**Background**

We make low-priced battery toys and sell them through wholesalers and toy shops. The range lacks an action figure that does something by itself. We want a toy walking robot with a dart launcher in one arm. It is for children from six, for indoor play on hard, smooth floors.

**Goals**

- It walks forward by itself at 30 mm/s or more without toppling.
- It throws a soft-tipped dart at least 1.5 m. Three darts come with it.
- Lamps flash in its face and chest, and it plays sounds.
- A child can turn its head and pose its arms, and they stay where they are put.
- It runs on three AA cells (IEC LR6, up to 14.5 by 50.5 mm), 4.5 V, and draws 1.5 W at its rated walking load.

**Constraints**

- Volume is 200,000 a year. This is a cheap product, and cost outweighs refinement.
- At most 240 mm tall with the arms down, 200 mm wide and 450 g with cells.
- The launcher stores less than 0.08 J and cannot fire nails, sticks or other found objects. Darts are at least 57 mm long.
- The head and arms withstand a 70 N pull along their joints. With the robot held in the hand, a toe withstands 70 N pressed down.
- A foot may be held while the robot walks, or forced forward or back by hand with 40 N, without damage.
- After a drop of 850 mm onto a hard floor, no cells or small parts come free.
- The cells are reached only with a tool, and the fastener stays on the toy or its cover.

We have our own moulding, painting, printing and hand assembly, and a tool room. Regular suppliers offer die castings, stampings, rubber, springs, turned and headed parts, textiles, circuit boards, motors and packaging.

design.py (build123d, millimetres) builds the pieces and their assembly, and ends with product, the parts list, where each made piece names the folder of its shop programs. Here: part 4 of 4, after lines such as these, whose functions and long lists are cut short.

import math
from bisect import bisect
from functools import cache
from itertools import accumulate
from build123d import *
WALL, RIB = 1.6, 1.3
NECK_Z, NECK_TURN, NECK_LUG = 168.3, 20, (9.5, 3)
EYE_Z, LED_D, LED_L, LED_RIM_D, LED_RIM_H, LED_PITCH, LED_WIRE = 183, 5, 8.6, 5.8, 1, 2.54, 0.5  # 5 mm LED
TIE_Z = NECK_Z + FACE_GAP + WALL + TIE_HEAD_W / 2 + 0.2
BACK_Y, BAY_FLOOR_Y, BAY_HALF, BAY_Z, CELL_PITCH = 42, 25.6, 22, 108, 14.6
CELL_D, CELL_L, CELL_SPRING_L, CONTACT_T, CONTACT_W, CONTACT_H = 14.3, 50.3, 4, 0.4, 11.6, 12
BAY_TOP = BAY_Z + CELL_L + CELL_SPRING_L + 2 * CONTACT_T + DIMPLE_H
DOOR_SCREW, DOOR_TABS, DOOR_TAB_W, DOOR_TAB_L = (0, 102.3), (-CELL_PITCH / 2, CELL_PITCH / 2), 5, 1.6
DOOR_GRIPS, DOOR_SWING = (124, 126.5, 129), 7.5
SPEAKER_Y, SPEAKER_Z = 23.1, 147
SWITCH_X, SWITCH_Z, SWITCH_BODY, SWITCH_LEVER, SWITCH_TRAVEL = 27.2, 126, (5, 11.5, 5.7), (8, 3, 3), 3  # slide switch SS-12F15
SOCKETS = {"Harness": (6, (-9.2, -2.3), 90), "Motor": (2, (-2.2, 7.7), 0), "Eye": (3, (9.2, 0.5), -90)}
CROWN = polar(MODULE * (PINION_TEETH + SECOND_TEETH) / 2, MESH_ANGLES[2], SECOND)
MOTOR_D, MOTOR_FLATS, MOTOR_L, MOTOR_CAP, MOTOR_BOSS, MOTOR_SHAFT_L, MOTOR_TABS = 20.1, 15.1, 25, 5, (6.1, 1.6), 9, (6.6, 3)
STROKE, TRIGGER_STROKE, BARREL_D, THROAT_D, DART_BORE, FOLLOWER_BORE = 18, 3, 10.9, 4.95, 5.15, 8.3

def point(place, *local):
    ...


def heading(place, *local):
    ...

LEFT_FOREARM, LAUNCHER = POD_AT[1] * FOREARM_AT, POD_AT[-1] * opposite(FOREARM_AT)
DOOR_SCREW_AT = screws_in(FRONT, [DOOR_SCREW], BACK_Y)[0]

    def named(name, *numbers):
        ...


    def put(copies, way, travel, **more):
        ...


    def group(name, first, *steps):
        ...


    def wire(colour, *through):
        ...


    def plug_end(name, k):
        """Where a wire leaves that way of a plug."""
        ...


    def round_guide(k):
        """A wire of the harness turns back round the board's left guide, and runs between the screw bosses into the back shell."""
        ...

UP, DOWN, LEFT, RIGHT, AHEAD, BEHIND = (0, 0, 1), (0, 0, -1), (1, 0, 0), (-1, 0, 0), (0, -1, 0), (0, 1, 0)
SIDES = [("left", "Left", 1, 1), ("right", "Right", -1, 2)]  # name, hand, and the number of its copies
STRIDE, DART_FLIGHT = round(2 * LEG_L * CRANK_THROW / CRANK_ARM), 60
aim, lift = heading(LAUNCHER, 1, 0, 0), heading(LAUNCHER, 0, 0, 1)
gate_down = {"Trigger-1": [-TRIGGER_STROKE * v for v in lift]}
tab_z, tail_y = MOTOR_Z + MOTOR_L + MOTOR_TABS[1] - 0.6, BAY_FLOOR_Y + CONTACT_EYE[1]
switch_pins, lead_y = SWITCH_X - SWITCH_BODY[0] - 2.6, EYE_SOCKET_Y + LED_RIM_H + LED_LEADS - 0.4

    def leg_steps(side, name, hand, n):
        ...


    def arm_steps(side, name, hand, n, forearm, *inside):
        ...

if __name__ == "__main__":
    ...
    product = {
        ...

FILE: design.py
        # Source: three AA cells in series, 4.5 V behind about 0.6 ohm. All wires are AWG 28 and end in keyed plugs of 2 A on the board's front.
        # Motor rail: plus contact -> harness plug -> resettable fuse (holds 0.75 A, trips on a short) -> motor plug -> motor -> MOSFET -> 0.33 ohm shunt -> minus contact.
        #   The motor takes 0.15 A walking, 0.28 A at the rated torque, and 0.6 A stalled (0.75 A on a stiff supply). The chip reads the shunt, and after a second over 0.4 A stops the motor for ten.
        # Chip rail: fuse -> slide switch -> diode -> voice chip and amplifier, 0.05 A mean and 0.14 A at most; the switch carries no motor current, and as it opens the MOSFET's gate falls and the motor stops.
        #   From the chip: speaker (through a bridged amplifier, no direct current, 0.2 W at most, harness plug), eye LED (eye plug, through the neck), chest LED (in the board).
        "cables": [
            wire("red", *round_guide(0), ((18, 7.5, 140.5), (0.5, 1, -0.1)), ((24, 12, 134), DOWN), ((19.5, 16, 122), (-0.5, 0.4, -1)), ((CELL_PITCH, tail_y, BAY_Z + CONTACT_T), DOWN)),
            *(wire("orange", *round_guide(k), ((20.4, y + SWITCH_TRAVEL, z), (1, 0.2, -0.3)), ((23.4, y, 135), DOWN), ((21.3, y, 129.9), (-0.6, 0, -1)), ((switch_pins, y, SWITCH_Z + 0.4), (-0.3, 0, -1)))
              for k, y, z in ((1, -SWITCH_TRAVEL, 142.2), (2, 0, 143.8))),  # the switch's front and middle tags: knob forward is on
            *(wire("white", *round_guide(k), ((14.4, 14.6, pin_z), BEHIND), ((9.7, SPEAKER_Y - 4.2, pin_z), (-1, 0.05, 0))) for k, pin_z in ((3, SPEAKER_Z - 1.35), (4, SPEAKER_Z + 1.35))),
            wire("black", *round_guide(5), ((14, 14.6, 150.8), BEHIND), ((9.5, 19, 153), (-0.8, 0, 0.6)), ((0, 19, 158), (-1, 0, 0.2)), ((-10, 19.6, 160.5), (-1, 0.3, 0.4)),
                 ((-CELL_PITCH, tail_y, BAY_TOP - CONTACT_T - 0.3), (-0.6, 0.4, 1))),
            *(wire(colour, plug_end("Motor", k), ((apex, -18.2, 157.8), (way, 0, 0.9)), ((way * 7.2, -14.6, 160.4), BEHIND), ((way * 7.2, -2, 160.6), BEHIND), ((way * (MOTOR_TABS[0] + 0.3), CROWN[0] - 0.5, tab_z), BEHIND))
              for k, (colour, way, apex) in enumerate((("red", 1, 5.2), ("black", -1, -2.2)))),
            *(wire(colour, plug_end("Eye", k), ((-7, -18.8, z), (1, 0, 0.5)), ((way * 0.6 - 3.4, -15, 155.4), (0.1, 0.7, 0.8)), ((way * 0.6 - 1.4, -7, 159.4), (0.2, 1, 0)), ((way * 0.5, 0.2, 163), UP),
                   ((way * 0.5, 0, NECK_Z - 2), UP), ((way * 0.5, 0, TIE_Z + 2), UP, "neck"), ((way * LED_PITCH / 2, lead_y, EYE_Z), AHEAD, "neck"))
              for k, colour, way, z in ((2, "yellow", 1, 148), (0, "blue", -1, 151.6))),
        ],
        "order": [
            group("motor", ["Motor-1", "Motor shaft-1"], put("Motor pinion-1", DOWN, 10), put("Motor capacitor-1", BEHIND, 10)),
            group("crankshaft", "Crankshaft-1", put("Output gear-1", LEFT, 20)),
            *(step for side in SIDES for step in leg_steps(*side)),
            group("board", "Sound board-1", put(["Chest LED-1", *(f"{name} socket-1" for name in SOCKETS)], AHEAD, 10)),
            group("drive", "Gearbox right-1", put(named("Gear pin", 1, 2, 3), LEFT, 25), put(named("Pivot rod", 1, 2), LEFT, 50),
                  *(put(copy, LEFT, 30) for copy in ("Crown gear-1", "Second gear-1", "Third gear-1", "@crankshaft", "@motor")), put("Gearbox left-1", LEFT, 40), put(named("Gearbox screw", 1, 2, 3), LEFT, 20),
                  put("Crank-1", LEFT, 10), put("Crank-2", RIGHT, 10), put("@board", UP, 30), put("Motor plug-1", AHEAD, 10), put("@left leg", LEFT, 40), put("@right leg", RIGHT, 40)),
            group("visor", "Visor-1", put("Eye LED-1", BEHIND, 15)),
            group("head", "Helmet front-1", put("@visor", BEHIND, 30), put("Cable tie-1", BEHIND, 15), put("Helmet rear-1", BEHIND, 25), put(named("Helmet screw", 1, 2), BEHIND, 30), put("Friction ring-1", DOWN, 10)),
            # The gate is held down while spring and follower go through it; the barrel then shuts them in against 0.5 N, and the cartridge is laid in uncocked.
            group("cartridge", "Spring cup-1", put("Trigger-1", lift, 25), put("Launch spring-1", aim, 35, aside=gate_down), put("Follower-1", aim, 35, aside=gate_down), put("Muzzle-1", aim, 20)),
            *arm_steps(*SIDES[0], LEFT_FOREARM, "Fist-1"),
            *arm_steps(*SIDES[1], LAUNCHER, "Trigger spring-1", "@cartridge"),
            group("chest", "Torso front-1", put("Chest lens-1", BEHIND, 35)),
            group("door", "Battery door-1", put("Door screw-1", BEHIND, 15), put("Door clip-1", heading(DOOR_SCREW_AT, -1, 0, 0), 8)),
            *(group(f"contact {k}", plate, put(f"Cell spring-{k}", UP if k == 2 else DOWN, 8)) for k, plate in enumerate(("Bridge contact-1", "Bridge contact-2", "End contact-2"), 1)),
            *(group(f"dart {k}", f"Dart shaft-{k}", {"put": [f"Suction cup-{k}"], "in_place": "poured"}) for k in (1, 2, 3)),
            {"put": ["Torso back-1"]},
            *(put(copy, BEHIND, 25) for copy in ("End contact-1", "@contact 1", "@contact 2", "@contact 3")),
            put([f"Speaker {part}-1" for part in ("basket", "cone", "gasket", "terminals")], AHEAD, 30), put(["Slide switch-1", "Switch knob-1"], AHEAD, 15),
            *(put(copy, AHEAD, 60) for copy in ("@drive", "@head", "Harness plug-1", "Eye plug-1", "@left arm", "@right arm", "@chest")),
            put(named("Torso screw", 1, 2, 3, 4, 5), BEHIND, 55),
            *(put(f"Cell-{k}", BEHIND, 25) for k in (1, 2, 3)),
            {"put": ["@door"], "turn": {"at": [0, BACK_Y - WALL / 2, BAY_TOP], "axis": LEFT, "angle": DOOR_SWING}, "path": [[0, 0.3, -DOOR_TAB_L - 0.8], [0, 15, 0]]},
            put("@dart 1", aim, 40, aside=gate_down),
            put("@dart 2", UP, 20), put("@dart 3", UP, 20),
        ],
        "beside": [*named("Dart shaft", 2, 3), *named("Suction cup", 2, 3)],
        "drives": [{"joint": "crank", "by": ["Motor-1", "Motor shaft-1"], "rated": 0.05, "peak": 0.2, "speed": 420}],  # 0.7 and 2.7 mN m x 121 x 0.6
        "tools": [{"on": "Muzzle-1", "at": point(LAUNCHER), "payload_kg": 0.001}],
        "show": [
            {"move": {"switch": SWITCH_TRAVEL}, "light": True, "seconds": 0.3},
            {"move": {"crank": 3 * 360, "roll": 3 * 2 * STRIDE}, "seconds": 2.6, "steady": True},
            {"move": {"left shoulder": -60, "right shoulder": 20, "neck": NECK_TURN}, "seconds": 1},
            {"move": {"left shoulder": 15, "right shoulder": -35, "neck": -NECK_TURN}, "seconds": 1.2},
            {"move": {"trigger": TRIGGER_STROKE}, "seconds": 0.4},
            {"move": {"launcher": STROKE}, "seconds": 0.15, "steady": True},
            {"move": {"dart": DART_FLIGHT}, "seconds": 0.45, "steady": True},
        ],
        "spec": {"grams": 370, "size": [None, None, 210], "volts": 4.5, "watts": 1.5},
    }
